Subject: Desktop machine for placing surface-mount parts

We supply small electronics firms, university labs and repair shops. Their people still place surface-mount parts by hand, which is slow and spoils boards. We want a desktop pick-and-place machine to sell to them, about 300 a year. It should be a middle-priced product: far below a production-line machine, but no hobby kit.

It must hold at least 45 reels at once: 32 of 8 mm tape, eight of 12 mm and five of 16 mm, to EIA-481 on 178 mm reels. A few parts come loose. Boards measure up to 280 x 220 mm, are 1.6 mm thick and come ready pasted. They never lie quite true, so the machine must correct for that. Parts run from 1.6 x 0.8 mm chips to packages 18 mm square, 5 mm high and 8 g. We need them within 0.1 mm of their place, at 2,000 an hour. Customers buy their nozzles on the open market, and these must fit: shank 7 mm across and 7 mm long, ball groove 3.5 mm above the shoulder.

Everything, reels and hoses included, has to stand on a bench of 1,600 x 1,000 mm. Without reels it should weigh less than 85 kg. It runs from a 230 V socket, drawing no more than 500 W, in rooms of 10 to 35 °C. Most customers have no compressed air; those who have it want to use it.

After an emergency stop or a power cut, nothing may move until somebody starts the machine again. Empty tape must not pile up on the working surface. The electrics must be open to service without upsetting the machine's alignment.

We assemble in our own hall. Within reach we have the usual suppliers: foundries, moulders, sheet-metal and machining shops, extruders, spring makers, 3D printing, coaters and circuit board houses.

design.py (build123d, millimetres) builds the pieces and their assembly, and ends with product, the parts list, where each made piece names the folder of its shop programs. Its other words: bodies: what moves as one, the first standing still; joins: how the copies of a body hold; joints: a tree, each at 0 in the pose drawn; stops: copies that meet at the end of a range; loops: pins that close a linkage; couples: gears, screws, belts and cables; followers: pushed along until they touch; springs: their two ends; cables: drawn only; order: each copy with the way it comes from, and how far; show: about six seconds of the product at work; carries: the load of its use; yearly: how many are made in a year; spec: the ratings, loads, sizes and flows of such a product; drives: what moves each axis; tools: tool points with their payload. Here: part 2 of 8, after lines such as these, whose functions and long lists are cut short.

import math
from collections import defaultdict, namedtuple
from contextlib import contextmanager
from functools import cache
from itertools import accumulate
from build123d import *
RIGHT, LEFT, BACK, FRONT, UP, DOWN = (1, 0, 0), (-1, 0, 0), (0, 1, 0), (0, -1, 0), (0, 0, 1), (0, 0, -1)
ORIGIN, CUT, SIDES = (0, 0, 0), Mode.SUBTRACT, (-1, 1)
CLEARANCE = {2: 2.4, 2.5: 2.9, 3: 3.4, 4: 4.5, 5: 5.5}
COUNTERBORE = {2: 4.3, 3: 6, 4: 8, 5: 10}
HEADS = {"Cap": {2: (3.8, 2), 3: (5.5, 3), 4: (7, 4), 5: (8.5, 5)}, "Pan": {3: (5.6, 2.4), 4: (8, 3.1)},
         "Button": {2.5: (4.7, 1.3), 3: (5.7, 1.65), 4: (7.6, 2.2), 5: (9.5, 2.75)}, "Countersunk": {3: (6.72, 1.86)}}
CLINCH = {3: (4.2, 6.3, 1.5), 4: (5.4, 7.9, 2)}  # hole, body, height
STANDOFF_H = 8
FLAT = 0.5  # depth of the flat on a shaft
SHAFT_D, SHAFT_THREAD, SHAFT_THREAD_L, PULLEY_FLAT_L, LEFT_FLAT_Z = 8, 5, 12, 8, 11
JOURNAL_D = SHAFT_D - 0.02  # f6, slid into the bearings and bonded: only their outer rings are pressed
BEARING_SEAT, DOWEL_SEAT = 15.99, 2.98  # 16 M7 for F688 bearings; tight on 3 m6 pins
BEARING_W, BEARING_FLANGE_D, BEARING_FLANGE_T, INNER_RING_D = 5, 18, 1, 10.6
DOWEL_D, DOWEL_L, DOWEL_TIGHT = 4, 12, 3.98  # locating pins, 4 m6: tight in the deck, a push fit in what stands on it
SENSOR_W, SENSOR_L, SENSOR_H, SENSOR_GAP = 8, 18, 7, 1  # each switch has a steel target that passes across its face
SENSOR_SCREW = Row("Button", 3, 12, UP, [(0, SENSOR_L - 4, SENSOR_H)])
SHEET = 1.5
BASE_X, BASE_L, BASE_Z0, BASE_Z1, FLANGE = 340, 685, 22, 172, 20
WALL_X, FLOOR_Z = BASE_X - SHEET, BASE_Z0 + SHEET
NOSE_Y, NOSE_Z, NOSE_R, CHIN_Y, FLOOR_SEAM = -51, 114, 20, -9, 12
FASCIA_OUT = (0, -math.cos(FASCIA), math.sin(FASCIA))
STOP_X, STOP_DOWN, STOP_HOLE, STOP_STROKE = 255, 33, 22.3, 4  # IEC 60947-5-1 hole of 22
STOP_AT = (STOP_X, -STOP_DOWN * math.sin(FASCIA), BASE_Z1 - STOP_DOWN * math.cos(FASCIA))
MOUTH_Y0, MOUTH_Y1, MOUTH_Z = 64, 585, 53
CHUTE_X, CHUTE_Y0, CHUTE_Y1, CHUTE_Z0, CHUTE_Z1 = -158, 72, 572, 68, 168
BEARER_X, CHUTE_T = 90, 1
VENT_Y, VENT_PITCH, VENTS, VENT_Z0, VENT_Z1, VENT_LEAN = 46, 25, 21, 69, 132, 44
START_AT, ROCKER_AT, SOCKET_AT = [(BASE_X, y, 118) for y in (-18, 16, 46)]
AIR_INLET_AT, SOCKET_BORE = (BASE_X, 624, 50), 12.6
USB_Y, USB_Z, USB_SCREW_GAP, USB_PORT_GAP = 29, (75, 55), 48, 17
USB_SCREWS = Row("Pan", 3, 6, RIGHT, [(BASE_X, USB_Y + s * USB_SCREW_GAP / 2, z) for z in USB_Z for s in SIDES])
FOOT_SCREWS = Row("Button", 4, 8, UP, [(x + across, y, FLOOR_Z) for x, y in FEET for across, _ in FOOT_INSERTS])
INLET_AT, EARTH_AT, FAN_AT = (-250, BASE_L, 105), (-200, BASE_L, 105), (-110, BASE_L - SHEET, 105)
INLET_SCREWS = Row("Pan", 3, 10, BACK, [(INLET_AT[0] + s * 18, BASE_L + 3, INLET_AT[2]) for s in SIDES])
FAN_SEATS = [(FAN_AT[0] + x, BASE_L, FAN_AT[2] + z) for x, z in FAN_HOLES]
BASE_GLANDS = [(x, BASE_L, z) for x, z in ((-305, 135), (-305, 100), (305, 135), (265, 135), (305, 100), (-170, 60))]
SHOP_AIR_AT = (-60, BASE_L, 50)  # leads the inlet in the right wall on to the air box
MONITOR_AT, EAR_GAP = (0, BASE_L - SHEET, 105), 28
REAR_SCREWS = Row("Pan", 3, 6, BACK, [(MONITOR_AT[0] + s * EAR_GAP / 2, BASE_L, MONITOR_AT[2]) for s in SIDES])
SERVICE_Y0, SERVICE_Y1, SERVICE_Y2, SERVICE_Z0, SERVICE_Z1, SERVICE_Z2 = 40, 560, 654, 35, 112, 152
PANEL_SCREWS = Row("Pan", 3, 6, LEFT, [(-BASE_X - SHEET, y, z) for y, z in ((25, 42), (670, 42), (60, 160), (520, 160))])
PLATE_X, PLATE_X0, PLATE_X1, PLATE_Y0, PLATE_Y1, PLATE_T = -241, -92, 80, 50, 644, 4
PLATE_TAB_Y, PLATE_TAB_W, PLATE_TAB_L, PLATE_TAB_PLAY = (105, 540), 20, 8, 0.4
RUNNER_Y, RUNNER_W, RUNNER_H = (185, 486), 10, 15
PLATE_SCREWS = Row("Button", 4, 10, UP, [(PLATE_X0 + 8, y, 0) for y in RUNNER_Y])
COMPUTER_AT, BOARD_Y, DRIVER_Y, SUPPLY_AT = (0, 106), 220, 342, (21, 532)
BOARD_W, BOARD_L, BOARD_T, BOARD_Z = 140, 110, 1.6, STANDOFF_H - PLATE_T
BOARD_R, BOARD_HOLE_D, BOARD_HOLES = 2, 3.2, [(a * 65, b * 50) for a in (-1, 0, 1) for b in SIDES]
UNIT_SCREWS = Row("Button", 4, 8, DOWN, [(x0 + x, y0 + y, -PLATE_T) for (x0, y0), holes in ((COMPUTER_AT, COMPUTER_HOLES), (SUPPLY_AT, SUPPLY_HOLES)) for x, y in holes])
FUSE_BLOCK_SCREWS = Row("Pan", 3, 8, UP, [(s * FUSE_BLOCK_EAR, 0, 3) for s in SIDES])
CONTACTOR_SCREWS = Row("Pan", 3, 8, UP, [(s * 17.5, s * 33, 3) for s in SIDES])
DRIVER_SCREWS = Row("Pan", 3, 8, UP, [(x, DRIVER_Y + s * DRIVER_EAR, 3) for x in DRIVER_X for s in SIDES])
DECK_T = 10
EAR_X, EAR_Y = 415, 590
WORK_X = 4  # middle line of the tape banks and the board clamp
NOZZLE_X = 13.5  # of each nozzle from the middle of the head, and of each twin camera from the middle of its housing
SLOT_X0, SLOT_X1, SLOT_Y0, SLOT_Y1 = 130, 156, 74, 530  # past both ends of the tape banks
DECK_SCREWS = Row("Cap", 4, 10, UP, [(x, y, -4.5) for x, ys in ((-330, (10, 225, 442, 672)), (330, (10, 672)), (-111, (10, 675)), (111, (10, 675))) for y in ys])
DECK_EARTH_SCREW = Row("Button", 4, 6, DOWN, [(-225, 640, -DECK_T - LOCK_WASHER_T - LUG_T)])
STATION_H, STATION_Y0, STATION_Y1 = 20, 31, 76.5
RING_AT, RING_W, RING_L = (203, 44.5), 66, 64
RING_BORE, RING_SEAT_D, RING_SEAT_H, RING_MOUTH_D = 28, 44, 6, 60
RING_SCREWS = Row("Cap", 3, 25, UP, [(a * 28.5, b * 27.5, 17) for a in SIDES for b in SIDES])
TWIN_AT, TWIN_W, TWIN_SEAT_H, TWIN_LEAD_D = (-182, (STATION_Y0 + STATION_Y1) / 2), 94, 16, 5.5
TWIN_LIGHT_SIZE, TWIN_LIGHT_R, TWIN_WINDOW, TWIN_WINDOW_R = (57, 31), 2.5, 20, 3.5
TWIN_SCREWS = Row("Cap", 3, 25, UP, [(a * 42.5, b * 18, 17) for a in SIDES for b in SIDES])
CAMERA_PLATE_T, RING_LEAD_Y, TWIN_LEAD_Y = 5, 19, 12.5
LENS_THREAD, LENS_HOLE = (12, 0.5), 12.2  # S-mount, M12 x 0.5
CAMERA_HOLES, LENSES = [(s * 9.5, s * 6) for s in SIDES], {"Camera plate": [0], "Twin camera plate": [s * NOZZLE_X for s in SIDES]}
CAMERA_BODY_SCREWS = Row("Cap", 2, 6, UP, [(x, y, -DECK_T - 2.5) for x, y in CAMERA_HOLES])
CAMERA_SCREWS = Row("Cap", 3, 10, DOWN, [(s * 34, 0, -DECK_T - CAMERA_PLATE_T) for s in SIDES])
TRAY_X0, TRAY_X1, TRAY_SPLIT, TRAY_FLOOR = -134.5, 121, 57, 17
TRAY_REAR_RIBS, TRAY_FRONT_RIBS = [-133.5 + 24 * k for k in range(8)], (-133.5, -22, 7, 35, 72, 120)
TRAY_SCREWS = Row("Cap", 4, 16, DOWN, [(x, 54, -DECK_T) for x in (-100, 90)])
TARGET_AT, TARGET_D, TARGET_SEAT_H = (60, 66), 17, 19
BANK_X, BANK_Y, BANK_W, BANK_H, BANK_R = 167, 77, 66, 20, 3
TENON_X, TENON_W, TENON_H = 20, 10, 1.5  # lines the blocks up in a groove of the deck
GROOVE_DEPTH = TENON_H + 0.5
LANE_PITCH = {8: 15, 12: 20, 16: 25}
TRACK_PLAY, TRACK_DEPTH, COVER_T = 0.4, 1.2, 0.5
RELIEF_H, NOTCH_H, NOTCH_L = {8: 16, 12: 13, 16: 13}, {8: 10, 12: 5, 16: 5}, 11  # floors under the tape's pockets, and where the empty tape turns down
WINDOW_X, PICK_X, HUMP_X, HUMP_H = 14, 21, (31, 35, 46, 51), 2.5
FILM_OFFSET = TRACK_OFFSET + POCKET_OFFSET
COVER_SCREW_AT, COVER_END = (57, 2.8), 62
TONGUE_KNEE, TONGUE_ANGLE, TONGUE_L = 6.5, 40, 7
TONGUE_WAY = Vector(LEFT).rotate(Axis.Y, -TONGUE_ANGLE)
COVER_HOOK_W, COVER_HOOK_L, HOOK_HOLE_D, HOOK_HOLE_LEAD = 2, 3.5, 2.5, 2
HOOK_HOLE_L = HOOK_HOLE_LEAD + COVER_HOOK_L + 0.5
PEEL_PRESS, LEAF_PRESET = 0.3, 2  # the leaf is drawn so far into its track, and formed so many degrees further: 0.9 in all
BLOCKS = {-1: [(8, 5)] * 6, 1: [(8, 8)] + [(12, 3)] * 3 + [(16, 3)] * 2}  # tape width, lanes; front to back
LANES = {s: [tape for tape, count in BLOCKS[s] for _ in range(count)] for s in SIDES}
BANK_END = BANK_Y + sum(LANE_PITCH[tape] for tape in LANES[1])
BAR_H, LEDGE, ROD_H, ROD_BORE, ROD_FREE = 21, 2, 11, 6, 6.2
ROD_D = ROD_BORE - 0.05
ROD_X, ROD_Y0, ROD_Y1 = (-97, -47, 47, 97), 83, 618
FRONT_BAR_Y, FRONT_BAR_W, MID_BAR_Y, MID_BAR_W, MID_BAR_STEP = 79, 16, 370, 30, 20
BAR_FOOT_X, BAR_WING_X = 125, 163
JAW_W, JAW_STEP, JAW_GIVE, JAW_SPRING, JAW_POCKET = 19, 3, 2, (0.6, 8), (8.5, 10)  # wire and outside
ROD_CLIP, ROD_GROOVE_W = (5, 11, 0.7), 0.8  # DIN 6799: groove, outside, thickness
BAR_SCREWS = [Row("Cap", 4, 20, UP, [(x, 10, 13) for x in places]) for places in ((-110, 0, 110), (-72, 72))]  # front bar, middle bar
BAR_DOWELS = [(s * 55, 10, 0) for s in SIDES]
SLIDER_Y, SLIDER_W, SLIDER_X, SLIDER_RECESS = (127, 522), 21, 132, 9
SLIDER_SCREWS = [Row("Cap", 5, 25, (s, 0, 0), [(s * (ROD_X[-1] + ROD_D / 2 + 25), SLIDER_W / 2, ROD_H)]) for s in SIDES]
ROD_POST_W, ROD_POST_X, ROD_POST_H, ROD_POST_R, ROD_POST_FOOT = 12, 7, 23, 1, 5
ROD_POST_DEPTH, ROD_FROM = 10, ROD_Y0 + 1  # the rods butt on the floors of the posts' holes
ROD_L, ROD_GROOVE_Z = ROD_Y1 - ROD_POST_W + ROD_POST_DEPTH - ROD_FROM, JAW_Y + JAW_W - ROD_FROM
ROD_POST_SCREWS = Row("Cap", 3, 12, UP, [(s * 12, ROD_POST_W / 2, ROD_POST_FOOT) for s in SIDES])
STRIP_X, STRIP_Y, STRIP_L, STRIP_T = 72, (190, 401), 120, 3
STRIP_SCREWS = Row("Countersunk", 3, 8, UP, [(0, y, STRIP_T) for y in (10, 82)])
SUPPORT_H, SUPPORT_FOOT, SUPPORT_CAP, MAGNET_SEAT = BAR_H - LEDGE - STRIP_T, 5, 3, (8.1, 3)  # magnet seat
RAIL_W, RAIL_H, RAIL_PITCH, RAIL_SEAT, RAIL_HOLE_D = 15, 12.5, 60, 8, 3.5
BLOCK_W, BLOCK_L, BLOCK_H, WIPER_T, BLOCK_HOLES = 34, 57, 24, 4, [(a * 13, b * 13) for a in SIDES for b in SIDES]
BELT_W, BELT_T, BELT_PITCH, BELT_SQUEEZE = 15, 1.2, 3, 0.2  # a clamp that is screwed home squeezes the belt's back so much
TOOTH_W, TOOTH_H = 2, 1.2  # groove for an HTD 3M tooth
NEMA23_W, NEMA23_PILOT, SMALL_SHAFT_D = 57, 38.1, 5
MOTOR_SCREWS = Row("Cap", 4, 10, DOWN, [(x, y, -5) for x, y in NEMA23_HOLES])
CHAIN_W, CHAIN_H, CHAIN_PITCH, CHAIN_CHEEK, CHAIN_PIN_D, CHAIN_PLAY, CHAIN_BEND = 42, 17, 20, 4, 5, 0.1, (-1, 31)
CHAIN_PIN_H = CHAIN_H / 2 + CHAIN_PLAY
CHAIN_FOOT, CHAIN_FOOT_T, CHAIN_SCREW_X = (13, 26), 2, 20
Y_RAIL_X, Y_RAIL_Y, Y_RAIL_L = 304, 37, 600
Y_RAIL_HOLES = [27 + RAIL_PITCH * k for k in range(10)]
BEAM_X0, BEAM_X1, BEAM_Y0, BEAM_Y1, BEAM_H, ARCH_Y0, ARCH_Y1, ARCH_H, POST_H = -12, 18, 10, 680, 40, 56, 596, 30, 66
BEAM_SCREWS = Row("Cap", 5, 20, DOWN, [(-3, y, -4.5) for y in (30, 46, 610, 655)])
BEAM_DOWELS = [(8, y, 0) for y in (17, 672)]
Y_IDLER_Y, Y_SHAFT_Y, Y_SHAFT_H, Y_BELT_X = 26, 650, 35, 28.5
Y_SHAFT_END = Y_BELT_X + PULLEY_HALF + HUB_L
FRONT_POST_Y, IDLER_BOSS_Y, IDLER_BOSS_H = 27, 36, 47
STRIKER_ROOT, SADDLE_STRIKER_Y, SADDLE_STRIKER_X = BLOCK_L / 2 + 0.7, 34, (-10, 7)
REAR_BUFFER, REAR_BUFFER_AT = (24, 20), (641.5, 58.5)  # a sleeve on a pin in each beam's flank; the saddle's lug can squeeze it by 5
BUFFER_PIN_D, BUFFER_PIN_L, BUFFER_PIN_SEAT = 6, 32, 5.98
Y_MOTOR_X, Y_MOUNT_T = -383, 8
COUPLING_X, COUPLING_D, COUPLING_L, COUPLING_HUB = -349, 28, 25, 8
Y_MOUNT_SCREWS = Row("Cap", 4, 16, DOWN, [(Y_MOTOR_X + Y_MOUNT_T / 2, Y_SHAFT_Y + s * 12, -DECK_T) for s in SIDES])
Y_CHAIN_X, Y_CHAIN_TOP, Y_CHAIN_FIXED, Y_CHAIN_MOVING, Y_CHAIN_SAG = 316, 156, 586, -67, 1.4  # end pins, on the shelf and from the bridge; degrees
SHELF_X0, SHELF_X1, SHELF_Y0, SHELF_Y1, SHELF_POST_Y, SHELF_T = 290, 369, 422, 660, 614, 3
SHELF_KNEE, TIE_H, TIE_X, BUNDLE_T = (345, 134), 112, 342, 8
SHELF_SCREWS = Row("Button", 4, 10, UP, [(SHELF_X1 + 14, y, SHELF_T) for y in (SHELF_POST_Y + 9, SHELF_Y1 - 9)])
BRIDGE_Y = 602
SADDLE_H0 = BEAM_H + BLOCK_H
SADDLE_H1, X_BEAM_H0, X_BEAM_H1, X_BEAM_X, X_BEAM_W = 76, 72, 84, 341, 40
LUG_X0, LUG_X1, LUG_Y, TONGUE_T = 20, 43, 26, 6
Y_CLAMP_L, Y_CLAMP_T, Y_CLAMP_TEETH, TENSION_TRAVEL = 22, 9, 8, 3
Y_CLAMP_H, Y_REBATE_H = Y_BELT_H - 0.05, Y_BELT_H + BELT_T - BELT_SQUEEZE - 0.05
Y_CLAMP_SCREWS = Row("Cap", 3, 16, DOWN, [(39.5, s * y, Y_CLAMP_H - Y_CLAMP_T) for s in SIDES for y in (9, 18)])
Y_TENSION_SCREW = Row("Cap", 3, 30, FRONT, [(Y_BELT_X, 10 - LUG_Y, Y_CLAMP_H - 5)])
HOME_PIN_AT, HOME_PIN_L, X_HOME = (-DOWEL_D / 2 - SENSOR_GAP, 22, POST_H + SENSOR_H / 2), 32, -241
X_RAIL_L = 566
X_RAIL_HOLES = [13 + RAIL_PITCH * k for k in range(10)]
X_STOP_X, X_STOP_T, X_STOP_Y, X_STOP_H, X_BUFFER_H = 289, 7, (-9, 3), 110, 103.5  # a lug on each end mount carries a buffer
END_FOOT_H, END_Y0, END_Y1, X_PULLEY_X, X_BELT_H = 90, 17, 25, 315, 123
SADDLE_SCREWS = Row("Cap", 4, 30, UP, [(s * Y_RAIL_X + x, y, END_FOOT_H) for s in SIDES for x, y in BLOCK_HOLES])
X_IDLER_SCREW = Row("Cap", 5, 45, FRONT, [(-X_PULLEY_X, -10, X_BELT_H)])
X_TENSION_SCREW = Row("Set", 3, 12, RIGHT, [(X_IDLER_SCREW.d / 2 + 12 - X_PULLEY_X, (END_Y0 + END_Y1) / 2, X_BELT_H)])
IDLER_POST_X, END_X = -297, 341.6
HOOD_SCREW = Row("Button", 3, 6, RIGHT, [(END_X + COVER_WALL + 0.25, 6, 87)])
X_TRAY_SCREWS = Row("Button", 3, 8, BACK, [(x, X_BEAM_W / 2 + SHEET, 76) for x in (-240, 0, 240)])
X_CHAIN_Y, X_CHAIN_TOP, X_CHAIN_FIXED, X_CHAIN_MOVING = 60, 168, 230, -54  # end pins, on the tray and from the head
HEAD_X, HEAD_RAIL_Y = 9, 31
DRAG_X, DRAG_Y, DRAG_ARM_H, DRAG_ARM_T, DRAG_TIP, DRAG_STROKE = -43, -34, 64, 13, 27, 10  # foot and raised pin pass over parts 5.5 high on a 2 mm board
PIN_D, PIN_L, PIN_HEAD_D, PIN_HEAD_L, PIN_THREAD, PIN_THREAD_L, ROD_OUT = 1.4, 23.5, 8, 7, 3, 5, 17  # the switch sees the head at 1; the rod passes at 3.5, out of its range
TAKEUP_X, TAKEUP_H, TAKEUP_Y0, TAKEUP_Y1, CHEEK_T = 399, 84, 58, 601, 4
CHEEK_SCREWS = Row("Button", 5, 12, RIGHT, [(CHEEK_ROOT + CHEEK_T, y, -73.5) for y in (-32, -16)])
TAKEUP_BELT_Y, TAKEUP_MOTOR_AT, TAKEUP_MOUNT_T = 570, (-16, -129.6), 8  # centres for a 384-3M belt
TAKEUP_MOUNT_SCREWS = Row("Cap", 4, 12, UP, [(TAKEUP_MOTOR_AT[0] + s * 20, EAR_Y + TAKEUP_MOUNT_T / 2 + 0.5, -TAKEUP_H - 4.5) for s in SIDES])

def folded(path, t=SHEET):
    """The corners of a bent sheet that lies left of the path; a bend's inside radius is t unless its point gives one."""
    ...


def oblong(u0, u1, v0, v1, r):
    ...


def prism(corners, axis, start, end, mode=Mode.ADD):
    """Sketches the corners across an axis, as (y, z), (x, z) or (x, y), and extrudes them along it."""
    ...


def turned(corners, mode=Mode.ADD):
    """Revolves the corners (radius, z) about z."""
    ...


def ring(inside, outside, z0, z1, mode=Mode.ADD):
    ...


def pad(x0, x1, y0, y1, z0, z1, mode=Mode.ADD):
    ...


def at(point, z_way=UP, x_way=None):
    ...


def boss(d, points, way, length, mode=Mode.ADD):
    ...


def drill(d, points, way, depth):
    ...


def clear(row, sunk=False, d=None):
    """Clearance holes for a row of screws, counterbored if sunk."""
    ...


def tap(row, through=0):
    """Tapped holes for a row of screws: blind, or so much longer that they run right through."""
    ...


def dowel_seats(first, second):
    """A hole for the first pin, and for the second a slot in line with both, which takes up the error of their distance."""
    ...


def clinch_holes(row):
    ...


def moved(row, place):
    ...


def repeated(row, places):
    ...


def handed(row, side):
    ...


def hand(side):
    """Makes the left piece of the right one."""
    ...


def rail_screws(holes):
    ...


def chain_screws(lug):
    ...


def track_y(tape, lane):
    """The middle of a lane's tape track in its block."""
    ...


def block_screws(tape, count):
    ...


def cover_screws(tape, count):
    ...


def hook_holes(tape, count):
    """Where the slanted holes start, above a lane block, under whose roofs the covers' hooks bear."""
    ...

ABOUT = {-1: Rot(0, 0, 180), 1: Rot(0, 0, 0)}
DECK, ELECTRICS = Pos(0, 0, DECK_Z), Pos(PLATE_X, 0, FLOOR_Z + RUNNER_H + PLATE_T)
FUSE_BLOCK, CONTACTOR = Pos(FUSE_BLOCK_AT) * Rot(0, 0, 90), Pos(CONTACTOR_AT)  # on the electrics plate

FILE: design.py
BRIDGE, HEAD = DECK * Pos(0, BRIDGE_Y), DECK * Pos(HEAD_X, BRIDGE_Y - HEAD_RAIL_Y)
WIPERS = [ABOUT[s] * Pos(0, (BLOCK_L - WIPER_T) / 2) for s in SIDES]
Y_RAIL = Pos(0, Y_RAIL_Y, BEAM_H)
X_RAIL, X_RAIL_SCREWS = Pos(-X_RAIL_L / 2, 0, X_BEAM_H1) * Rot(0, 0, -90), rail_screws(X_RAIL_HOLES)
Y_SENSOR = Pos(0, Y_RAIL_Y + Y_RAIL_L + 11, POST_H) * Rot(0, 0, 90)  # on the left beam; trips 9 mm before the buffer
X_SENSOR = Pos(X_HOME, BLOCK_W / 2 + SENSOR_GAP, X_BEAM_H1 - SHEET + STANDOFF_H)  # on the chain tray; trips 10 mm before the left buffer
X_SENSOR_FOOT = X_SENSOR * Pos(*SENSOR_SCREW.seats[0][:2], -STANDOFF_H)
PIN_SENSOR = Pos(DRAG_X, DRAG_Y + PIN_HEAD_D / 2 + SENSOR_GAP, DRAG_ARM_H - DRAG_ARM_T) * Rot(0, 180, 0)
FIXED_LUG = {"x": Pos(X_CHAIN_FIXED, X_CHAIN_Y, X_BEAM_H1 + CHAIN_PIN_H), "y": at((Y_CHAIN_X, Y_CHAIN_FIXED, Y_CHAIN_TOP + CHAIN_PIN_H), UP, BACK)}  # on the bridge, on the deck
MOVING_LUG = {"x": Pos(X_CHAIN_MOVING, HEAD_RAIL_Y + X_CHAIN_Y, X_CHAIN_TOP + CHAIN_PIN_H), "y": at((Y_CHAIN_X, Y_CHAIN_MOVING, SADDLE_H1 + CHAIN_PIN_H), UP, BACK)}  # on the head, on the bridge
Y_MOTOR, X_MOTOR = at((Y_MOTOR_X, Y_SHAFT_Y, Y_SHAFT_H), RIGHT, UP), at((X_PULLEY_X, END_Y1, X_BELT_H), FRONT, UP)
TAKEUP_MOTOR = at((TAKEUP_MOTOR_AT[0], EAR_Y + TAKEUP_MOUNT_T, TAKEUP_MOTOR_AT[1]), FRONT, UP)
FIXED_BARS = [Pos(WORK_X, FRONT_BAR_Y), Pos(WORK_X, MID_BAR_Y)]
DECK_DOWELS = [(s * (Y_RAIL_X + x), y, 0) for s in SIDES for x, y, _ in BEAM_DOWELS] + [tuple((bar * Pos(dowel)).position) for bar in FIXED_BARS for dowel in BAR_DOWELS]
SIDE_DUCT, FRONT_DUCT, FLOOR_DUCT = at((CHUTE_X - SHEET, 487, 135), LEFT, DOWN), at((-125, CHUTE_Y0, 100), FRONT, DOWN), at((-140, 35, FLOOR_Z), UP, FRONT)
ROD_POSTS = [Pos(WORK_X + x, ROD_Y1 - ROD_POST_W) for x in ROD_X]
STRIPS = [Pos(WORK_X + s * STRIP_X, y) for s in SIDES for y in STRIP_Y]
LANE_BLOCKS = [(tape, count, Pos(WORK_X + s * BANK_X, y + (s < 0) * count * LANE_PITCH[tape]) * ABOUT[s]) for s in SIDES
               for (tape, count), y in zip(BLOCKS[s], accumulate([n * LANE_PITCH[w] for w, n in BLOCKS[s]], initial=BANK_Y))]
# Guide rollers, wheel grooves and pinch rollers stand on the middle lines of the cover films
FILM_Y = {s: [BANK_Y + y - LANE_PITCH[tape] / 2 + s * FILM_OFFSET for tape, y in zip(LANES[s], accumulate(LANE_PITCH[w] for w in LANES[s]))] for s in SIDES}


# ---------------------------------------------------------------- Base

@cache
def make_base_front():
    with BuildPart() as piece:
        prism(folded([(FLANGE, BASE_Z1), (0, BASE_Z1), (NOSE_Y, NOSE_Z, NOSE_R - SHEET), (CHIN_Y, BASE_Z0), (FLOOR_SEAM, BASE_Z0)]), "x", -WALL_X, WALL_X)
        for s in SIDES:
            pad(s * (BASE_X - FLANGE - 0.5), s * BASE_X, 2, FLANGE, BASE_Z1 - 5, BASE_Z1, CUT)
        drill(STOP_HOLE, [STOP_AT], -Vector(FASCIA_OUT), SHEET)
        clinch_holes(moved(DECK_SCREWS, DECK))
    return piece.part


@cache
def make_base_floor():
    with BuildPart() as piece:
        prism(folded([(FLOOR_SEAM, BASE_Z0), (BASE_L, BASE_Z0), (BASE_L, BASE_Z1), (BASE_L - FLANGE, BASE_Z1)]), "x", -WALL_X, WALL_X)
        for s in SIDES:
            pad(s * (BASE_X - FLANGE - 0.5), s * BASE_X, BASE_L - FLANGE, BASE_L - 2 * SHEET, BASE_Z1 - 5, BASE_Z1, CUT)
        clinch_holes(moved(DECK_SCREWS, DECK))
        clear(FOOT_SCREWS)
        prism(oblong(INLET_AT[0] - 14, INLET_AT[0] + 14, INLET_AT[2] - 16, INLET_AT[2] + 16, 1), "y", BASE_L - SHEET, BASE_L, CUT)
        for k, half in zip(range(-3, 4), (14, 20, 26, 28, 26, 20, 14)):  # fan grille
            prism(oblong(FAN_AT[0] - half, FAN_AT[0] + half, FAN_AT[2] + 7.5 * k - 2.5, FAN_AT[2] + 7.5 * k + 2.5, 2.5), "y", BASE_L - SHEET, BASE_L, CUT)
        clear(INLET_SCREWS)
        drill(CLEARANCE[5], FAN_SEATS, FRONT, SHEET)
        clear(REAR_SCREWS)
        prism(oblong(MONITOR_AT[0] - 8.5, MONITOR_AT[0] + 8.5, MONITOR_AT[2] - 4, MONITOR_AT[2] + 4, 1), "y", BASE_L - SHEET, BASE_L, CUT)
        drill(16.2, BASE_GLANDS, FRONT, SHEET)
        drill(12.2, [SHOP_AIR_AT], FRONT, SHEET)
        drill(4, [EARTH_AT], FRONT, SHEET)
    return piece.part


WALL_OUTLINE = [(CHIN_Y, BASE_Z0, 3), (BASE_L, BASE_Z0, 3), (BASE_L, BASE_Z1, 3), (0, BASE_Z1, 3), (NOSE_Y, NOSE_Z, NOSE_R)]


def side_wall():
    """The right wall of the base with its top flange."""
    prism(WALL_OUTLINE, "x", WALL_X, BASE_X)
    pad(WALL_X, BASE_X, -5, BASE_L, BASE_Z1 - 2 * SHEET, BASE_Z1, CUT)
    prism(folded([(BASE_X, BASE_Z1 - 6), (BASE_X, BASE_Z1), (BASE_X - FLANGE, BASE_Z1)]), "y", 2.5, BASE_L - 3.5)


@cache
def make_base_side_right():
    with BuildPart() as piece:
        side_wall()
        prism(oblong(MOUTH_Y0, MOUTH_Y1, MOUTH_Z, BASE_Z1 + 5, 2), "x", BASE_X - FLANGE, BASE_X, CUT)
        for d, point in ((19.2, START_AT), (16.2, SOCKET_AT), (12.2, AIR_INLET_AT)):
            drill(d, [point], LEFT, SHEET)
        pad(WALL_X, BASE_X, ROCKER_AT[1] - 11, ROCKER_AT[1] + 11, ROCKER_AT[2] - 14, ROCKER_AT[2] + 14, CUT)
        with Locations(*[(BASE_X, USB_Y + s * USB_PORT_GAP / 2, z) for s in SIDES for z in USB_Z]):
            Box(2 * SHEET, 15, 7.5, mode=CUT)
        clear(USB_SCREWS)
        clinch_holes(moved(DECK_SCREWS, DECK))
    return piece.part


@cache
def make_base_side_left():
    with BuildPart() as piece:
        side_wall()
        prism([(SERVICE_Y0, SERVICE_Z2, 3), (SERVICE_Y0, SERVICE_Z0, 3), (SERVICE_Y2, SERVICE_Z0, 3), (SERVICE_Y2, SERVICE_Z1, 15), (SERVICE_Y1, SERVICE_Z1, 15), (SERVICE_Y1, SERVICE_Z2, 3)],
              "x", BASE_X - FLANGE, BASE_X, CUT)  # service opening
        hand(-1)
        clinch_holes(moved(DECK_SCREWS, DECK))
        clinch_holes(PANEL_SCREWS)
    return piece.part


@cache
def make_service_panel():
    face = BASE_X + SHEET
    with BuildPart() as piece:
        prism(WALL_OUTLINE, "x", BASE_X, face)
        hand(-1)
        with BuildSketch(Plane.YZ.offset(-face)):
            with Locations(*[(VENT_Y + k * VENT_PITCH, 0) for k in range(VENTS)]):
                Polygon((0, VENT_Z1), (-2, VENT_Z1), (-VENT_LEAN - 3, VENT_Z0), (-VENT_LEAN + 2, VENT_Z0), align=None)
        extrude(amount=SHEET, mode=CUT)
        clear(PANEL_SCREWS)
    return piece.part


@cache
def make_plate_runner():
    with BuildPart() as piece:
        pad(PLATE_X0, PLATE_X1, -RUNNER_W / 2, RUNNER_W / 2, -PLATE_T - RUNNER_H, -PLATE_T)
        drill(PLATE_SCREWS.d, [(PLATE_SCREWS.seats[0][0], 0, -PLATE_T)], DOWN, RUNNER_H)
    return piece.part


@cache
def make_waste_chute():
    with BuildPart() as piece:
        prism(folded([(CHUTE_Y0, CHUTE_Z1), (CHUTE_Y0, CHUTE_Z0), (CHUTE_Y1, CHUTE_Z0), (CHUTE_Y1, CHUTE_Z1)], CHUTE_T), "x", CHUTE_X, WALL_X - SHEET)
    return piece.part


@cache
def make_chute_end():
    with BuildPart() as piece:  # parts the waste tape from the electrics
        pad(CHUTE_X - SHEET, CHUTE_X, CHUTE_Y0, CHUTE_Y1, FLOOR_Z, CHUTE_Z1)
        for y in (180, 470):
            prism(oblong(y - 40, y + 40, FLOOR_Z + 8, CHUTE_Z0 - 8, 8), "x", CHUTE_X - SHEET, CHUTE_X, CUT)
        with Locations(*[(CHUTE_X, y, ELECTRICS.position.Z - PLATE_T / 2) for y in PLATE_TAB_Y]):  # the electrics plate's tabs slide in here
            Box(2 * SHEET, PLATE_TAB_W + 4 * PLATE_TAB_PLAY, PLATE_T + 2 * PLATE_TAB_PLAY, mode=CUT)
    return piece.part


@cache
def make_chute_bearer():
    with BuildPart() as piece:  # stiffens the floor and carries the chute
        prism(folded([(BEARER_X + 15, CHUTE_Z0), (BEARER_X, CHUTE_Z0), (BEARER_X, FLOOR_Z), (BEARER_X + 15, FLOOR_Z)]), "y", CHUTE_Y0 + 5, CHUTE_Y1 - 5)
        with BuildSketch(Plane.YZ.offset(BEARER_X)):
            with Locations(((CHUTE_Y0 + CHUTE_Y1) / 2, (FLOOR_Z + CHUTE_Z0) / 2)), GridLocations(90, 0, 5, 1):
                SlotOverall(60, 20)
        extrude(amount=SHEET, mode=CUT)
    return piece.part


@cache
def make_chute_frame():
    with BuildPart() as piece:
        prism(oblong(MOUTH_Y0 - 3, MOUTH_Y1 + 10, MOUTH_Z - 10, CHUTE_Z1, 2), "x", WALL_X - SHEET, WALL_X)
        prism(oblong(CHUTE_Y0 + CHUTE_T, CHUTE_Y1 - CHUTE_T, CHUTE_Z0 + CHUTE_T, BASE_Z1, CHUTE_T), "x", WALL_X - SHEET, WALL_X, CUT)
    return piece.part


@cache
def make_electrics_plate():
    with BuildPart() as piece:
        prism(oblong(PLATE_X0, PLATE_X1, PLATE_Y0, PLATE_Y1, 3), "z", -PLATE_T, 0)
        for y in PLATE_TAB_Y:
            prism(oblong(0, PLATE_X1 + PLATE_TAB_L, y - PLATE_TAB_W / 2, y + PLATE_TAB_W / 2, 4), "z", -PLATE_T, 0)
        clear(PLATE_SCREWS)
        clear(UNIT_SCREWS)
        for row in (DRIVER_SCREWS, moved(FUSE_BLOCK_SCREWS, FUSE_BLOCK), moved(CONTACTOR_SCREWS, CONTACTOR)):
            tap(row)
        drill(CLINCH[3][0], [(x, BOARD_Y + y, 0) for x, y in BOARD_HOLES], DOWN, PLATE_T)
    return piece.part


@cache
def make_controller_board():
    with BuildPart() as piece:
        with BuildSketch():
            RectangleRounded(BOARD_W, BOARD_L, BOARD_R)
            with Locations(*BOARD_HOLES):
                Circle(BOARD_HOLE_D / 2, mode=CUT)
        extrude(amount=BOARD_T)
    return piece.part


# ---------------------------------------------------------------- Deck, cameras, tray

@cache
def make_deck():
    with BuildPart() as piece:
        half = [(BASE_X, 0, 2), (BASE_X, EAR_Y, 6.5), (EAR_X, EAR_Y, 3), (EAR_X, BASE_L, 3)]
        prism(half + [(-x, y, r) for x, y, r in half[::-1]], "z", -DECK_T, 0)
        clear(DECK_SCREWS, sunk=True)
        for s in SIDES:
            prism(oblong(WORK_X + s * SLOT_X0, WORK_X + s * SLOT_X1, SLOT_Y0, SLOT_Y1, 4.5), "z", -DECK_T, 0, CUT)
            groove = WORK_X + s * (BANK_X + TENON_X)
            prism(oblong(groove - TENON_W / 2, groove + TENON_W / 2, BANK_Y + 1, BANK_END - 1, 4.5), "z", -GROOVE_DEPTH, 0, CUT)
            clear(handed(moved(BEAM_SCREWS, Pos(Y_RAIL_X, 0)), s), sunk=True)
            clear(handed(moved(TAKEUP_MOUNT_SCREWS, Pos(TAKEUP_X, 0, TAKEUP_H)), s), sunk=True)
        drill(30, [(*RING_AT, 0)], DOWN, DECK_T)
        drill(20, [(TWIN_AT[0] + s * NOZZLE_X, TWIN_AT[1], 0) for s in SIDES], DOWN, DECK_T)
        drill(CLEARANCE[4], [(RING_AT[0], RING_AT[1] + RING_LEAD_Y, 0), (TWIN_AT[0], TWIN_AT[1] + TWIN_LEAD_Y, 0)], DOWN, DECK_T)
        clear(Y_MOUNT_SCREWS)
        clear(TRAY_SCREWS)
        drill(DOWEL_TIGHT, DECK_DOWELS, DOWN, DOWEL_L / 2 + 1.5)
        tap(DECK_EARTH_SCREW)
        tap(repeated(CAMERA_SCREWS, [Pos(RING_AT), Pos(TWIN_AT)]))
        for row, places in ((SHELF_SCREWS, [Pos()]), (RING_SCREWS, [Pos(RING_AT)]), (TWIN_SCREWS, [Pos(TWIN_AT)]), (ROD_POST_SCREWS, ROD_POSTS), (STRIP_SCREWS, STRIPS)):
            tap(repeated(row, places), through=DECK_T)
        for row, bar in zip(BAR_SCREWS, FIXED_BARS):
            tap(moved(row, bar), through=DECK_T)
        tap(block_screws(8, 5)._replace(seats=[seat for tape, count, place in LANE_BLOCKS for seat in moved(block_screws(tape, count), place).seats]), through=DECK_T)
    return piece.part


@cache
def make_ring_light_housing():
    with BuildPart() as piece:
        prism(oblong(-RING_W / 2, RING_W / 2, -RING_L / 2, RING_L / 2, 1), "z", 0, STATION_H)
        turned([(0, 0), (RING_BORE / 2, 0), (RING_BORE / 2, RING_SEAT_H), (RING_SEAT_D / 2, RING_SEAT_H), (RING_SEAT_D / 2, STATION_H - (RING_MOUTH_D - RING_SEAT_D) / 2),
                (RING_MOUTH_D / 2, STATION_H), (0, STATION_H)], CUT)
        drill(CLEARANCE[3], [(0, RING_LEAD_Y, 0)], UP, RING_SEAT_H)
        clear(RING_SCREWS, sunk=True)
    return piece.part


@cache
def make_twin_camera_housing():
    half = (STATION_Y1 - STATION_Y0) / 2
    with BuildPart() as piece:
        prism(oblong(-TWIN_W / 2, TWIN_W / 2, -half, half, 1), "z", 0, STATION_H)
        with BuildSketch(Plane.XY.offset(TWIN_SEAT_H)):
            RectangleRounded(*[size + 0.4 for size in TWIN_LIGHT_SIZE], TWIN_LIGHT_R)
        extrude(amount=STATION_H, mode=CUT)
        with BuildSketch(), GridLocations(2 * NOZZLE_X, 0, 2, 1):
            RectangleRounded(TWIN_WINDOW, TWIN_WINDOW, TWIN_WINDOW_R)
        extrude(amount=STATION_H, mode=CUT)
        drill(TWIN_LEAD_D, [(0, TWIN_LEAD_Y, 0)], UP, STATION_H)
        clear(TWIN_SCREWS, sunk=True)
    return piece.part


@cache
def make_twin_light():
    with BuildPart() as piece:
        with BuildSketch():
            RectangleRounded(*TWIN_LIGHT_SIZE, TWIN_LIGHT_R)
            with GridLocations(2 * NOZZLE_X, 0, 2, 1):
                RectangleRounded(TWIN_WINDOW, TWIN_WINDOW, TWIN_WINDOW_R, mode=CUT)
        extrude(amount=BOARD_T)
    return piece.part


def camera_plate(lenses):
    with BuildPart() as piece:
        prism(oblong(-40, 40, -10, 10, 3), "z", -DECK_T - CAMERA_PLATE_T, -DECK_T)
        drill(LENS_HOLE, [(x, 0, -DECK_T) for x in lenses], DOWN, CAMERA_PLATE_T)
        clear(repeated(CAMERA_BODY_SCREWS, [Pos(x, 0) for x in lenses]), sunk=True)
        clear(CAMERA_SCREWS)
    return piece.part


@cache
def make_camera_plate():
    return camera_plate(LENSES["Camera plate"])


@cache
def make_twin_camera_plate():
    return camera_plate(LENSES["Twin camera plate"])


@cache
def make_chip_tray():
    with BuildPart() as piece:
        prism(oblong(TRAY_X0, TRAY_X1, STATION_Y0, STATION_Y1, 1), "z", 0, STATION_H)
        pockets = [(a, b, TRAY_SPLIT, STATION_Y1 - 1) for a, b in zip(TRAY_REAR_RIBS, TRAY_REAR_RIBS[1:])]
        pockets += [(a, b, STATION_Y0 + 1, TRAY_SPLIT - 1) for a, b in zip(TRAY_FRONT_RIBS[:-2], TRAY_FRONT_RIBS[1:])]
        pockets += [(*TRAY_FRONT_RIBS[-2:], STATION_Y0 + 1, STATION_Y1 - 1)]
        for x0, x1, y0, y1 in pockets:
            prism(oblong(x0 + 0.75, x1 - 0.75, y0 + 0.5, y1 - 0.5, 2.5), "z", TRAY_FLOOR, STATION_H, CUT)
        drill(TARGET_D + 0.2, [(*TARGET_AT, TARGET_SEAT_H)], UP, STATION_H)
        tap(TRAY_SCREWS)
    return piece.part


# ---------------------------------------------------------------- Tape banks

def lane_block(tape, count):
    length, track = count * LANE_PITCH[tape], tape + TRACK_PLAY
    with BuildPart() as piece:
        prism([(0, 0), (BANK_W, 0), (BANK_W, BANK_H, BANK_R), (0, BANK_H, BANK_R)], "y", 0.05, length - 0.05)
        pad(TENON_X - TENON_W / 2 + 0.05, TENON_X + TENON_W / 2 - 0.05, 6, length - 6, -TENON_H, 0)
        with Locations(*[(BANK_W / 2, track_y(tape, lane), BANK_H) for lane in range(count)]):
            Box(BANK_W, track, 2 * TRACK_DEPTH, mode=CUT)  # track for EIA-481 tape
            Box(BANK_W, tape - 1.5, 2 * (BANK_H - RELIEF_H[tape]), mode=CUT)  # room for the pockets and the drag pin
        with BuildSketch(Plane.XY.offset(NOTCH_H[tape])):
            with Locations(*[(0, track_y(tape, lane)) for lane in range(count)]):
                RectangleRounded(2 * NOTCH_L, track, 3.5)
        extrude(amount=BANK_H, mode=CUT)
        clear(block_screws(tape, count), sunk=True)
        tap(cover_screws(tape, count))
        drill(HOOK_HOLE_D, hook_holes(tape, count), TONGUE_WAY, HOOK_HOLE_L)
    return piece.part


def tape_cover(tape):
    """Its frame is screwed down behind and hooked down in front, where the tongue turns the empty tape down. The peel edge is on a leaf of its own,
    which presses any tape on the track's ledges with 2.5 to 6 N, so that the film can't draw it on."""
    edge, (foot, front, rear, heel), hook_y = track_y(tape, 0) - tape / 2, HUMP_X, COVER_SCREW_AT[1]
    near, far, top, sink = edge + 0.2, edge + tape - 0.2, BANK_H + HUMP_H, TRACK_DEPTH + PEEL_PRESS
    peel, brow = (foot - (front - foot) * sink / HUMP_H, BANK_H - sink), TONGUE_KNEE + 2.5
    with BuildPart() as piece:
        pad(brow, COVER_END, 0.3, far, BANK_H, BANK_H + COVER_T)
        prism([(WINDOW_X, edge - 0.6, 0.5), (heel + 2, edge - 0.6, 0.4), (heel + 2, far), (WINDOW_X, far)], "z", BANK_H, top, CUT)  # pick window and slit
        prism(folded([peel, (front, top, 2), (rear, top, 2), (heel, BANK_H, 2), (COVER_END, BANK_H)], COVER_T), "y", near, far)
        for length, y0, y1 in ((TONGUE_L, near, far), (COVER_HOOK_L, hook_y - COVER_HOOK_W / 2, hook_y + COVER_HOOK_W / 2)):
            tip = TONGUE_WAY * length + (TONGUE_KNEE, 0, BANK_H)
            prism(folded([(tip.X, tip.Z), (TONGUE_KNEE, BANK_H, 2), (brow, BANK_H)], COVER_T), "y", y0, y1)
        clear(cover_screws(tape, 1))
    return piece.part


@cache
def make_lane_block_8_left():
    return lane_block(8, 5)

@cache
def make_lane_block_8_right():
    return lane_block(8, 8)


@cache
def make_lane_block_12():
    return lane_block(12, 3)


@cache
def make_lane_block_16():
    return lane_block(16, 3)


@cache
def make_tape_cover_8():
    return tape_cover(8)


@cache
def make_tape_cover_12():
    return tape_cover(12)


@cache
def make_tape_cover_16():
    return tape_cover(16)


# ---------------------------------------------------------------- Board clamp

def winged_bar(width, step=None):
    """With a step, the ledge for the board lies behind it."""
    half = [(BAR_FOOT_X, 0), (BAR_WING_X, BAR_H - 4), (BAR_WING_X, BAR_H)]
    prism(half + [(-x, z) for x, z in half[::-1]], "y", 0, width)
    if step:
        pad(-BAR_WING_X, BAR_WING_X, step, width, BAR_H - LEDGE, BAR_H, CUT)


def fixed_bar(width, rod_from, screws, step=None):
    with BuildPart() as piece:
        winged_bar(width, step)
        drill(ROD_BORE, [(x, rod_from, ROD_H) for x in ROD_X], BACK, width)
        dowel_seats(*BAR_DOWELS)
        clear(screws, sunk=True)
    return piece.part


@cache
def make_sprung_jaw():
    """The sliding bar is set 1 mm short of the board, which pushes this jaw back and is then gripped with 11 N."""
    with BuildPart() as piece:
        winged_bar(JAW_W, JAW_STEP)
        drill(ROD_FREE, [(x, 0, ROD_H) for x in ROD_X], BACK, JAW_W)
        drill(JAW_POCKET[0], [(x, 0, ROD_H) for x in ROD_X[::3]], BACK, JAW_POCKET[1])
    return piece.part


@cache
def make_jaw_spring():
    with BuildPart() as piece:
        coil(*JAW_SPRING, JAW_GIVE + JAW_POCKET[1])
    return piece.part


@cache
def make_front_bar():
    return fixed_bar(FRONT_BAR_W, ROD_Y0 - FRONT_BAR_Y, BAR_SCREWS[0])


@cache
def make_middle_bar():
    return fixed_bar(MID_BAR_W, 0, BAR_SCREWS[1], MID_BAR_STEP)


@cache
def make_sliding_bar():
    with BuildPart() as piece:
        prism([(0, 4), (SLIDER_W, 4), (SLIDER_W, BAR_H), (3, BAR_H), (3, BAR_H - LEDGE), (0, BAR_H - LEDGE)], "x", -SLIDER_X, SLIDER_X)
        drill(ROD_BORE, [(x, 0, ROD_H) for x in ROD_X[::3]], BACK, SLIDER_W)  # the outer rods guide it
        drill(ROD_FREE, [(x, 0, ROD_H) for x in ROD_X[1:3]], BACK, SLIDER_W)
        for row in SLIDER_SCREWS:
            tap(row)
            drill(COUNTERBORE[row.d], [(row.way[0] * (SLIDER_X - SLIDER_RECESS), SLIDER_W / 2, ROD_H)], row.way, SLIDER_RECESS)
    return piece.part


@cache
def make_clamp_rod():
    with BuildPart() as piece:
        boss(ROD_D, [ORIGIN], UP, ROD_L)
        chamfer(piece.edges().filter_by(GeomType.CIRCLE), 0.4)
        ring(ROD_CLIP[0], ROD_BORE, ROD_GROOVE_Z, ROD_GROOVE_Z + ROD_GROOVE_W, CUT)
    return piece.part


@cache
def make_rod_post():
    with BuildPart() as piece:
        half = [(17, 0), (17, ROD_POST_FOOT), (ROD_POST_X, ROD_POST_FOOT), (ROD_POST_X, ROD_POST_H, ROD_POST_R)]
        prism(half + [(-x, *rest) for x, *rest in half[::-1]], "y", 0, ROD_POST_W)
        drill(ROD_BORE, [(0, 0, ROD_H)], BACK, ROD_POST_DEPTH)
        clear(ROD_POST_SCREWS)
    return piece.part


@cache
def make_support_strip():
    with BuildPart() as piece:
        prism(oblong(-7, 7, 0, STRIP_L, 3), "z", 0, STRIP_T)
        with Locations(*STRIP_SCREWS.seats):
            CounterSinkHole(CLEARANCE[3] / 2, HEADS["Countersunk"][3][0] / 2, counter_sink_angle=90)
    return piece.part


@cache
def make_board_support():
    seat, deep, under = MAGNET_SEAT[0] / 2, MAGNET_SEAT[1], SUPPORT_H - SUPPORT_CAP
    with BuildPart() as piece:
        turned([(0, deep), (seat, deep), (seat, 0), (5.7, 0), (6, 0.3), (6, SUPPORT_FOOT), (3, SUPPORT_FOOT + 1), (3, under - 2), (9, under), (9, SUPPORT_H, 0.5), (0, SUPPORT_H)])
    return piece.part


# ---------------------------------------------------------------- Y axis

def y_beam(side):
    with BuildPart() as piece:
        rail_end = Y_RAIL_Y + Y_RAIL_L
        prism([(BEAM_Y0, 0), (ARCH_Y0, 0), (ARCH_Y0, ARCH_H, 5.5), (ARCH_Y1, ARCH_H, 5.5), (ARCH_Y1, 0), (BEAM_Y1, 0), (BEAM_Y1, POST_H, 1.5), (rail_end, POST_H, 1.5), (rail_end, BEAM_H),
               (IDLER_BOSS_Y, BEAM_H), (IDLER_BOSS_Y, IDLER_BOSS_H, 4), (FRONT_POST_Y, IDLER_BOSS_H), (FRONT_POST_Y, POST_H, 1.5), (BEAM_Y0, POST_H, 1.5)], "x", BEAM_X0, BEAM_X1)
        seats = [(BEAM_X1, y, Y_SHAFT_H) for y in (Y_IDLER_Y, Y_SHAFT_Y)]
        drill(BEARING_SEAT, seats, LEFT, BEAM_X1 - BEAM_X0)  # seats for F688 bearings
        drill(BEARING_FLANGE_D + 1, seats, LEFT, BEARING_FLANGE_T)
        drill(BEARING_FLANGE_D + 1, [(BEAM_X0, y, z) for _, y, z in seats], RIGHT, BEARING_FLANGE_T)
        drill(BUFFER_PIN_SEAT, [(BEAM_X1, *REAR_BUFFER_AT)], LEFT, BUFFER_PIN_L - REAR_BUFFER[1] + 1)
        tap(BEAM_SCREWS)
        dowel_seats(*BEAM_DOWELS)
        if side < 0:
            tap(handed(moved(SENSOR_SCREW, Y_SENSOR), side))
        drill(3, [(0, Y_RAIL_Y + y, BEAM_H) for y in Y_RAIL_HOLES], DOWN, BEAM_H - ARCH_H)
        cheek = moved(CHEEK_SCREWS, Pos(TAKEUP_X - Y_RAIL_X, 0, TAKEUP_H))
        tap(cheek._replace(seats=[(x, end, z) for x, y, z in cheek.seats for end in (TAKEUP_Y0 + y, TAKEUP_Y1 - y)]))
        hand(side)
    return piece.part


@cache
def make_y_beam_left():
    return y_beam(-1)


@cache
def make_y_beam_right():
    return y_beam(1)


def shaft_flat(d, z0, z1):
    pad(d / 2 - FLAT, d, -d / 2, d / 2, z0, z1, CUT)


@cache
def make_y_idler_shaft():
    length = Y_SHAFT_END - BEAM_X0
    with BuildPart() as piece:
        boss(JOURNAL_D, [ORIGIN], UP, length)
        chamfer(piece.edges().filter_by(GeomType.CIRCLE), 0.3)
        shaft_flat(SHAFT_D, length - PULLEY_FLAT_L, length)
        drill(SHAFT_THREAD, [ORIGIN], UP, SHAFT_THREAD_L)
    return piece.part


@cache
def make_cross_shaft():
    length = Y_RAIL_X + Y_SHAFT_END - COUPLING_X + 11
    with BuildPart() as piece:
        boss(JOURNAL_D, [ORIGIN], UP, length)
        chamfer(piece.edges().filter_by(GeomType.CIRCLE), 0.3)
        shaft_flat(SHAFT_D, LEFT_FLAT_Z, LEFT_FLAT_Z + PULLEY_FLAT_L)
        shaft_flat(SHAFT_D, length - PULLEY_FLAT_L, length)
    return piece.part


def motor_seat(place, play=0.1):
    """Pilot bore and tapped holes for a NEMA 23 motor."""
    row = moved(MOTOR_SCREWS, place)
    drill(NEMA23_PILOT + play, [place.position], -Vector(row.way), 8)
    drill(row.d, row.seats, -Vector(row.way), 13)


@cache
def make_y_motor_mount():
    with BuildPart() as piece:
        prism([(Y_SHAFT_Y - 30, 0), (Y_SHAFT_Y + 30, 0), (Y_SHAFT_Y + 30, POST_H, 3), (Y_SHAFT_Y - 30, POST_H, 3)], "x", Y_MOTOR_X, Y_MOTOR_X + Y_MOUNT_T)
        motor_seat(Y_MOTOR)
        tap(Y_MOUNT_SCREWS)
    return piece.part


@cache
def make_y_chain_shelf():
    under, edge, toe = Y_CHAIN_TOP - SHELF_T, Y_CHAIN_X + CHAIN_W / 2, SHELF_X1 + 22
    with BuildPart() as piece:
        prism(folded([(SHELF_X0, Y_CHAIN_TOP + 13), (SHELF_X0, under), (SHELF_KNEE[0], under), (SHELF_X1, SHELF_KNEE[1]), (SHELF_X1, 0), (toe, 0)], SHELF_T), "y", SHELF_Y0, SHELF_Y1)
        prism([(edge, SHELF_Y0), (toe, SHELF_Y0), (toe, SHELF_POST_Y), (edge, SHELF_POST_Y, 3)], "z", 0, Y_CHAIN_TOP, CUT)
        pad(SHELF_X0, SHELF_X0 + 2 * SHELF_T + 0.5, SHELF_POST_Y, SHELF_Y1, under, Y_CHAIN_TOP + 13, CUT)
        clear(SHELF_SCREWS)
        tap(chain_screws(FIXED_LUG["y"]))
    return piece.part


# ---------------------------------------------------------------- Bridge

def y_saddle(side):
    inner, half, tip = -18, 28, Y_CHAIN_MOVING + CHAIN_FOOT[0] - 3
    (x0, x1), nose = SADDLE_STRIKER_X, -SADDLE_STRIKER_Y

    def plate(*front):
        return [(inner, -half, 2), (x0, -half, 5.5), *front, (LUG_X1, -half, 2), (LUG_X1, half, 2), (inner, half, 2)]

    with BuildPart() as piece:
        prism(plate((x0, nose), (x1, nose), (30, -half)), "z", SADDLE_H0, SADDLE_H1)
        pad(x0, x1, nose, -STRIKER_ROOT, BEAM_H + RAIL_H + 1, SADDLE_H0)
        pad(LUG_X0, LUG_X1, -LUG_Y, LUG_Y, Y_CLAMP_H, SADDLE_H0)
        pad(LUG_X0, Y_BELT_X + BELT_W / 2 + 0.5, -LUG_Y, LUG_Y, Y_CLAMP_H, Y_REBATE_H, CUT)
        if side > 0:  # tongue for the moving end of the drag chain
            prism(plate((x0, tip, 2), (34, tip, 2), (34, -half, 5.5)), "z", SADDLE_H1 - TONGUE_T, SADDLE_H1)
            tap(chain_screws(Pos(-Y_RAIL_X, 0) * MOVING_LUG["y"]), through=TONGUE_T)
        else:
            drill(DOWEL_TIGHT, [Vector(HOME_PIN_AT) + FRONT], BACK, HOME_PIN_L)
        pad(inner, LUG_X1, -X_BEAM_W / 2 - 0.05, X_BEAM_W / 2 + 0.05, X_BEAM_H0, SADDLE_H1, CUT)
        drill(CLEARANCE[SADDLE_SCREWS.d], [(x, y, SADDLE_H0) for x, y in BLOCK_HOLES], UP, SADDLE_H1 - SADDLE_H0)
        tap(Y_CLAMP_SCREWS)
        hand(side)
    return piece.part


@cache
def make_y_saddle_left():
    return y_saddle(-1)


@cache
def make_y_saddle_right():
    return y_saddle(1)


def tooth_places(middle, count):
    return [middle + (k - (count - 1) / 2) * BELT_PITCH for k in range(count)]


def tooth_grooves(places, face, axis, start, end):
    for place in places:
        prism(oblong(place - TOOTH_W / 2, place + TOOTH_W / 2, face - TOOTH_H, face + TOOTH_H, TOOTH_W / 2), axis, start, end, CUT)


def y_belt_end(side):
    """Grips one end of the belt. The front one has slots, and a screw draws it toward the rear one."""
    with BuildPart() as piece:
        pad(LUG_X0, LUG_X1, side * (LUG_Y - Y_CLAMP_L), side * LUG_Y, Y_CLAMP_H - Y_CLAMP_T, Y_CLAMP_H)
        tooth_grooves(tooth_places(side * (LUG_Y - Y_CLAMP_L / 2), Y_CLAMP_TEETH), Y_CLAMP_H, "x", LUG_X0, LUG_X1)
        if side > 0:
            clear(Y_CLAMP_SCREWS)
            tap(Y_TENSION_SCREW, through=TENSION_TRAVEL)
        else:
            with BuildSketch(Plane.XY.offset(Y_CLAMP_H)), Locations(*[(x, y - TENSION_TRAVEL / 2) for x, y, _ in Y_CLAMP_SCREWS.seats]):
                SlotCenterToCenter(TENSION_TRAVEL, CLEARANCE[Y_CLAMP_SCREWS.d], rotation=90)
            extrude(amount=-Y_CLAMP_T, mode=CUT)
            clear(Y_TENSION_SCREW, sunk=True)
    return piece.part


@cache
def make_y_belt_clamp():
    return y_belt_end(1)


@cache
def make_y_belt_tensioner():
    return y_belt_end(-1)


@cache
def make_x_beam():
    with BuildPart() as piece:
        pad(-X_BEAM_X, X_BEAM_X, -X_BEAM_W / 2, X_BEAM_W / 2, X_BEAM_H0, X_BEAM_H1)
        clear(SADDLE_SCREWS)
        drill(X_RAIL_SCREWS.d, [(y - X_RAIL_L / 2, 0, X_BEAM_H1) for y in X_RAIL_HOLES], DOWN, X_BEAM_H1 - X_BEAM_H0)
        tap(X_TRAY_SCREWS)
    return piece.part


def end_foot(side, rear):
    """The foot of a mount at the bridge's end, with the lug for its buffer; its cover is screwed to its outer edge."""
    inner, front = X_PULLEY_X - NEMA23_W / 2, -X_BEAM_W / 2
    prism([(side * x, y) for x, y in ((inner, front), (X_BEAM_X, front), (END_X, 0), (END_X, rear), (inner, rear))], "z", X_BEAM_H1, END_FOOT_H)
    pad(side * X_STOP_X, side * (X_STOP_X + X_STOP_T), *X_STOP_Y, END_FOOT_H, X_STOP_H)


@cache
def make_x_motor_mount():
    half = NEMA23_W / 2
    with BuildPart() as piece:
        end_foot(1, END_Y0)
        prism([(X_PULLEY_X - half, X_BEAM_H1), (X_PULLEY_X + half, X_BEAM_H1), (X_PULLEY_X + half, X_BELT_H + half, 3), (X_PULLEY_X - half, X_BELT_H + half, 3)], "y", END_Y0, END_Y1)
        motor_seat(X_MOTOR)
        clear(SADDLE_SCREWS)
        tap(HOOD_SCREW)
    return piece.part


@cache
def make_x_idler_mount():
    with BuildPart() as piece:
        end_foot(-1, END_Y1)
        pad(-END_X, IDLER_POST_X, END_Y0, END_Y1, END_FOOT_H, X_BELT_H + 14)
        with BuildSketch(Plane.XZ.offset(-END_Y1)), Locations((-X_PULLEY_X, X_BELT_H)):  # a set screw pushes the idler's bolt along this slot
            SlotCenterToCenter(2 * TENSION_TRAVEL, CLEARANCE[X_IDLER_SCREW.d])
        extrude(amount=END_Y1 - END_Y0, mode=CUT)
        drill(X_TENSION_SCREW.d, [(IDLER_POST_X, *X_TENSION_SCREW.seats[0][1:])], LEFT, X_PULLEY_X + IDLER_POST_X)
        clear(SADDLE_SCREWS)
        tap(handed(HOOD_SCREW, -1))
    return piece.part


HOOD_WINDOW = [(-21, SADDLE_H1), (26, SADDLE_H1), (26, 110, 2), (12, 110, 2), (12, 136, 2), (-10, 136, 2), (-10, 96, 2), (-21, 96, 2)]
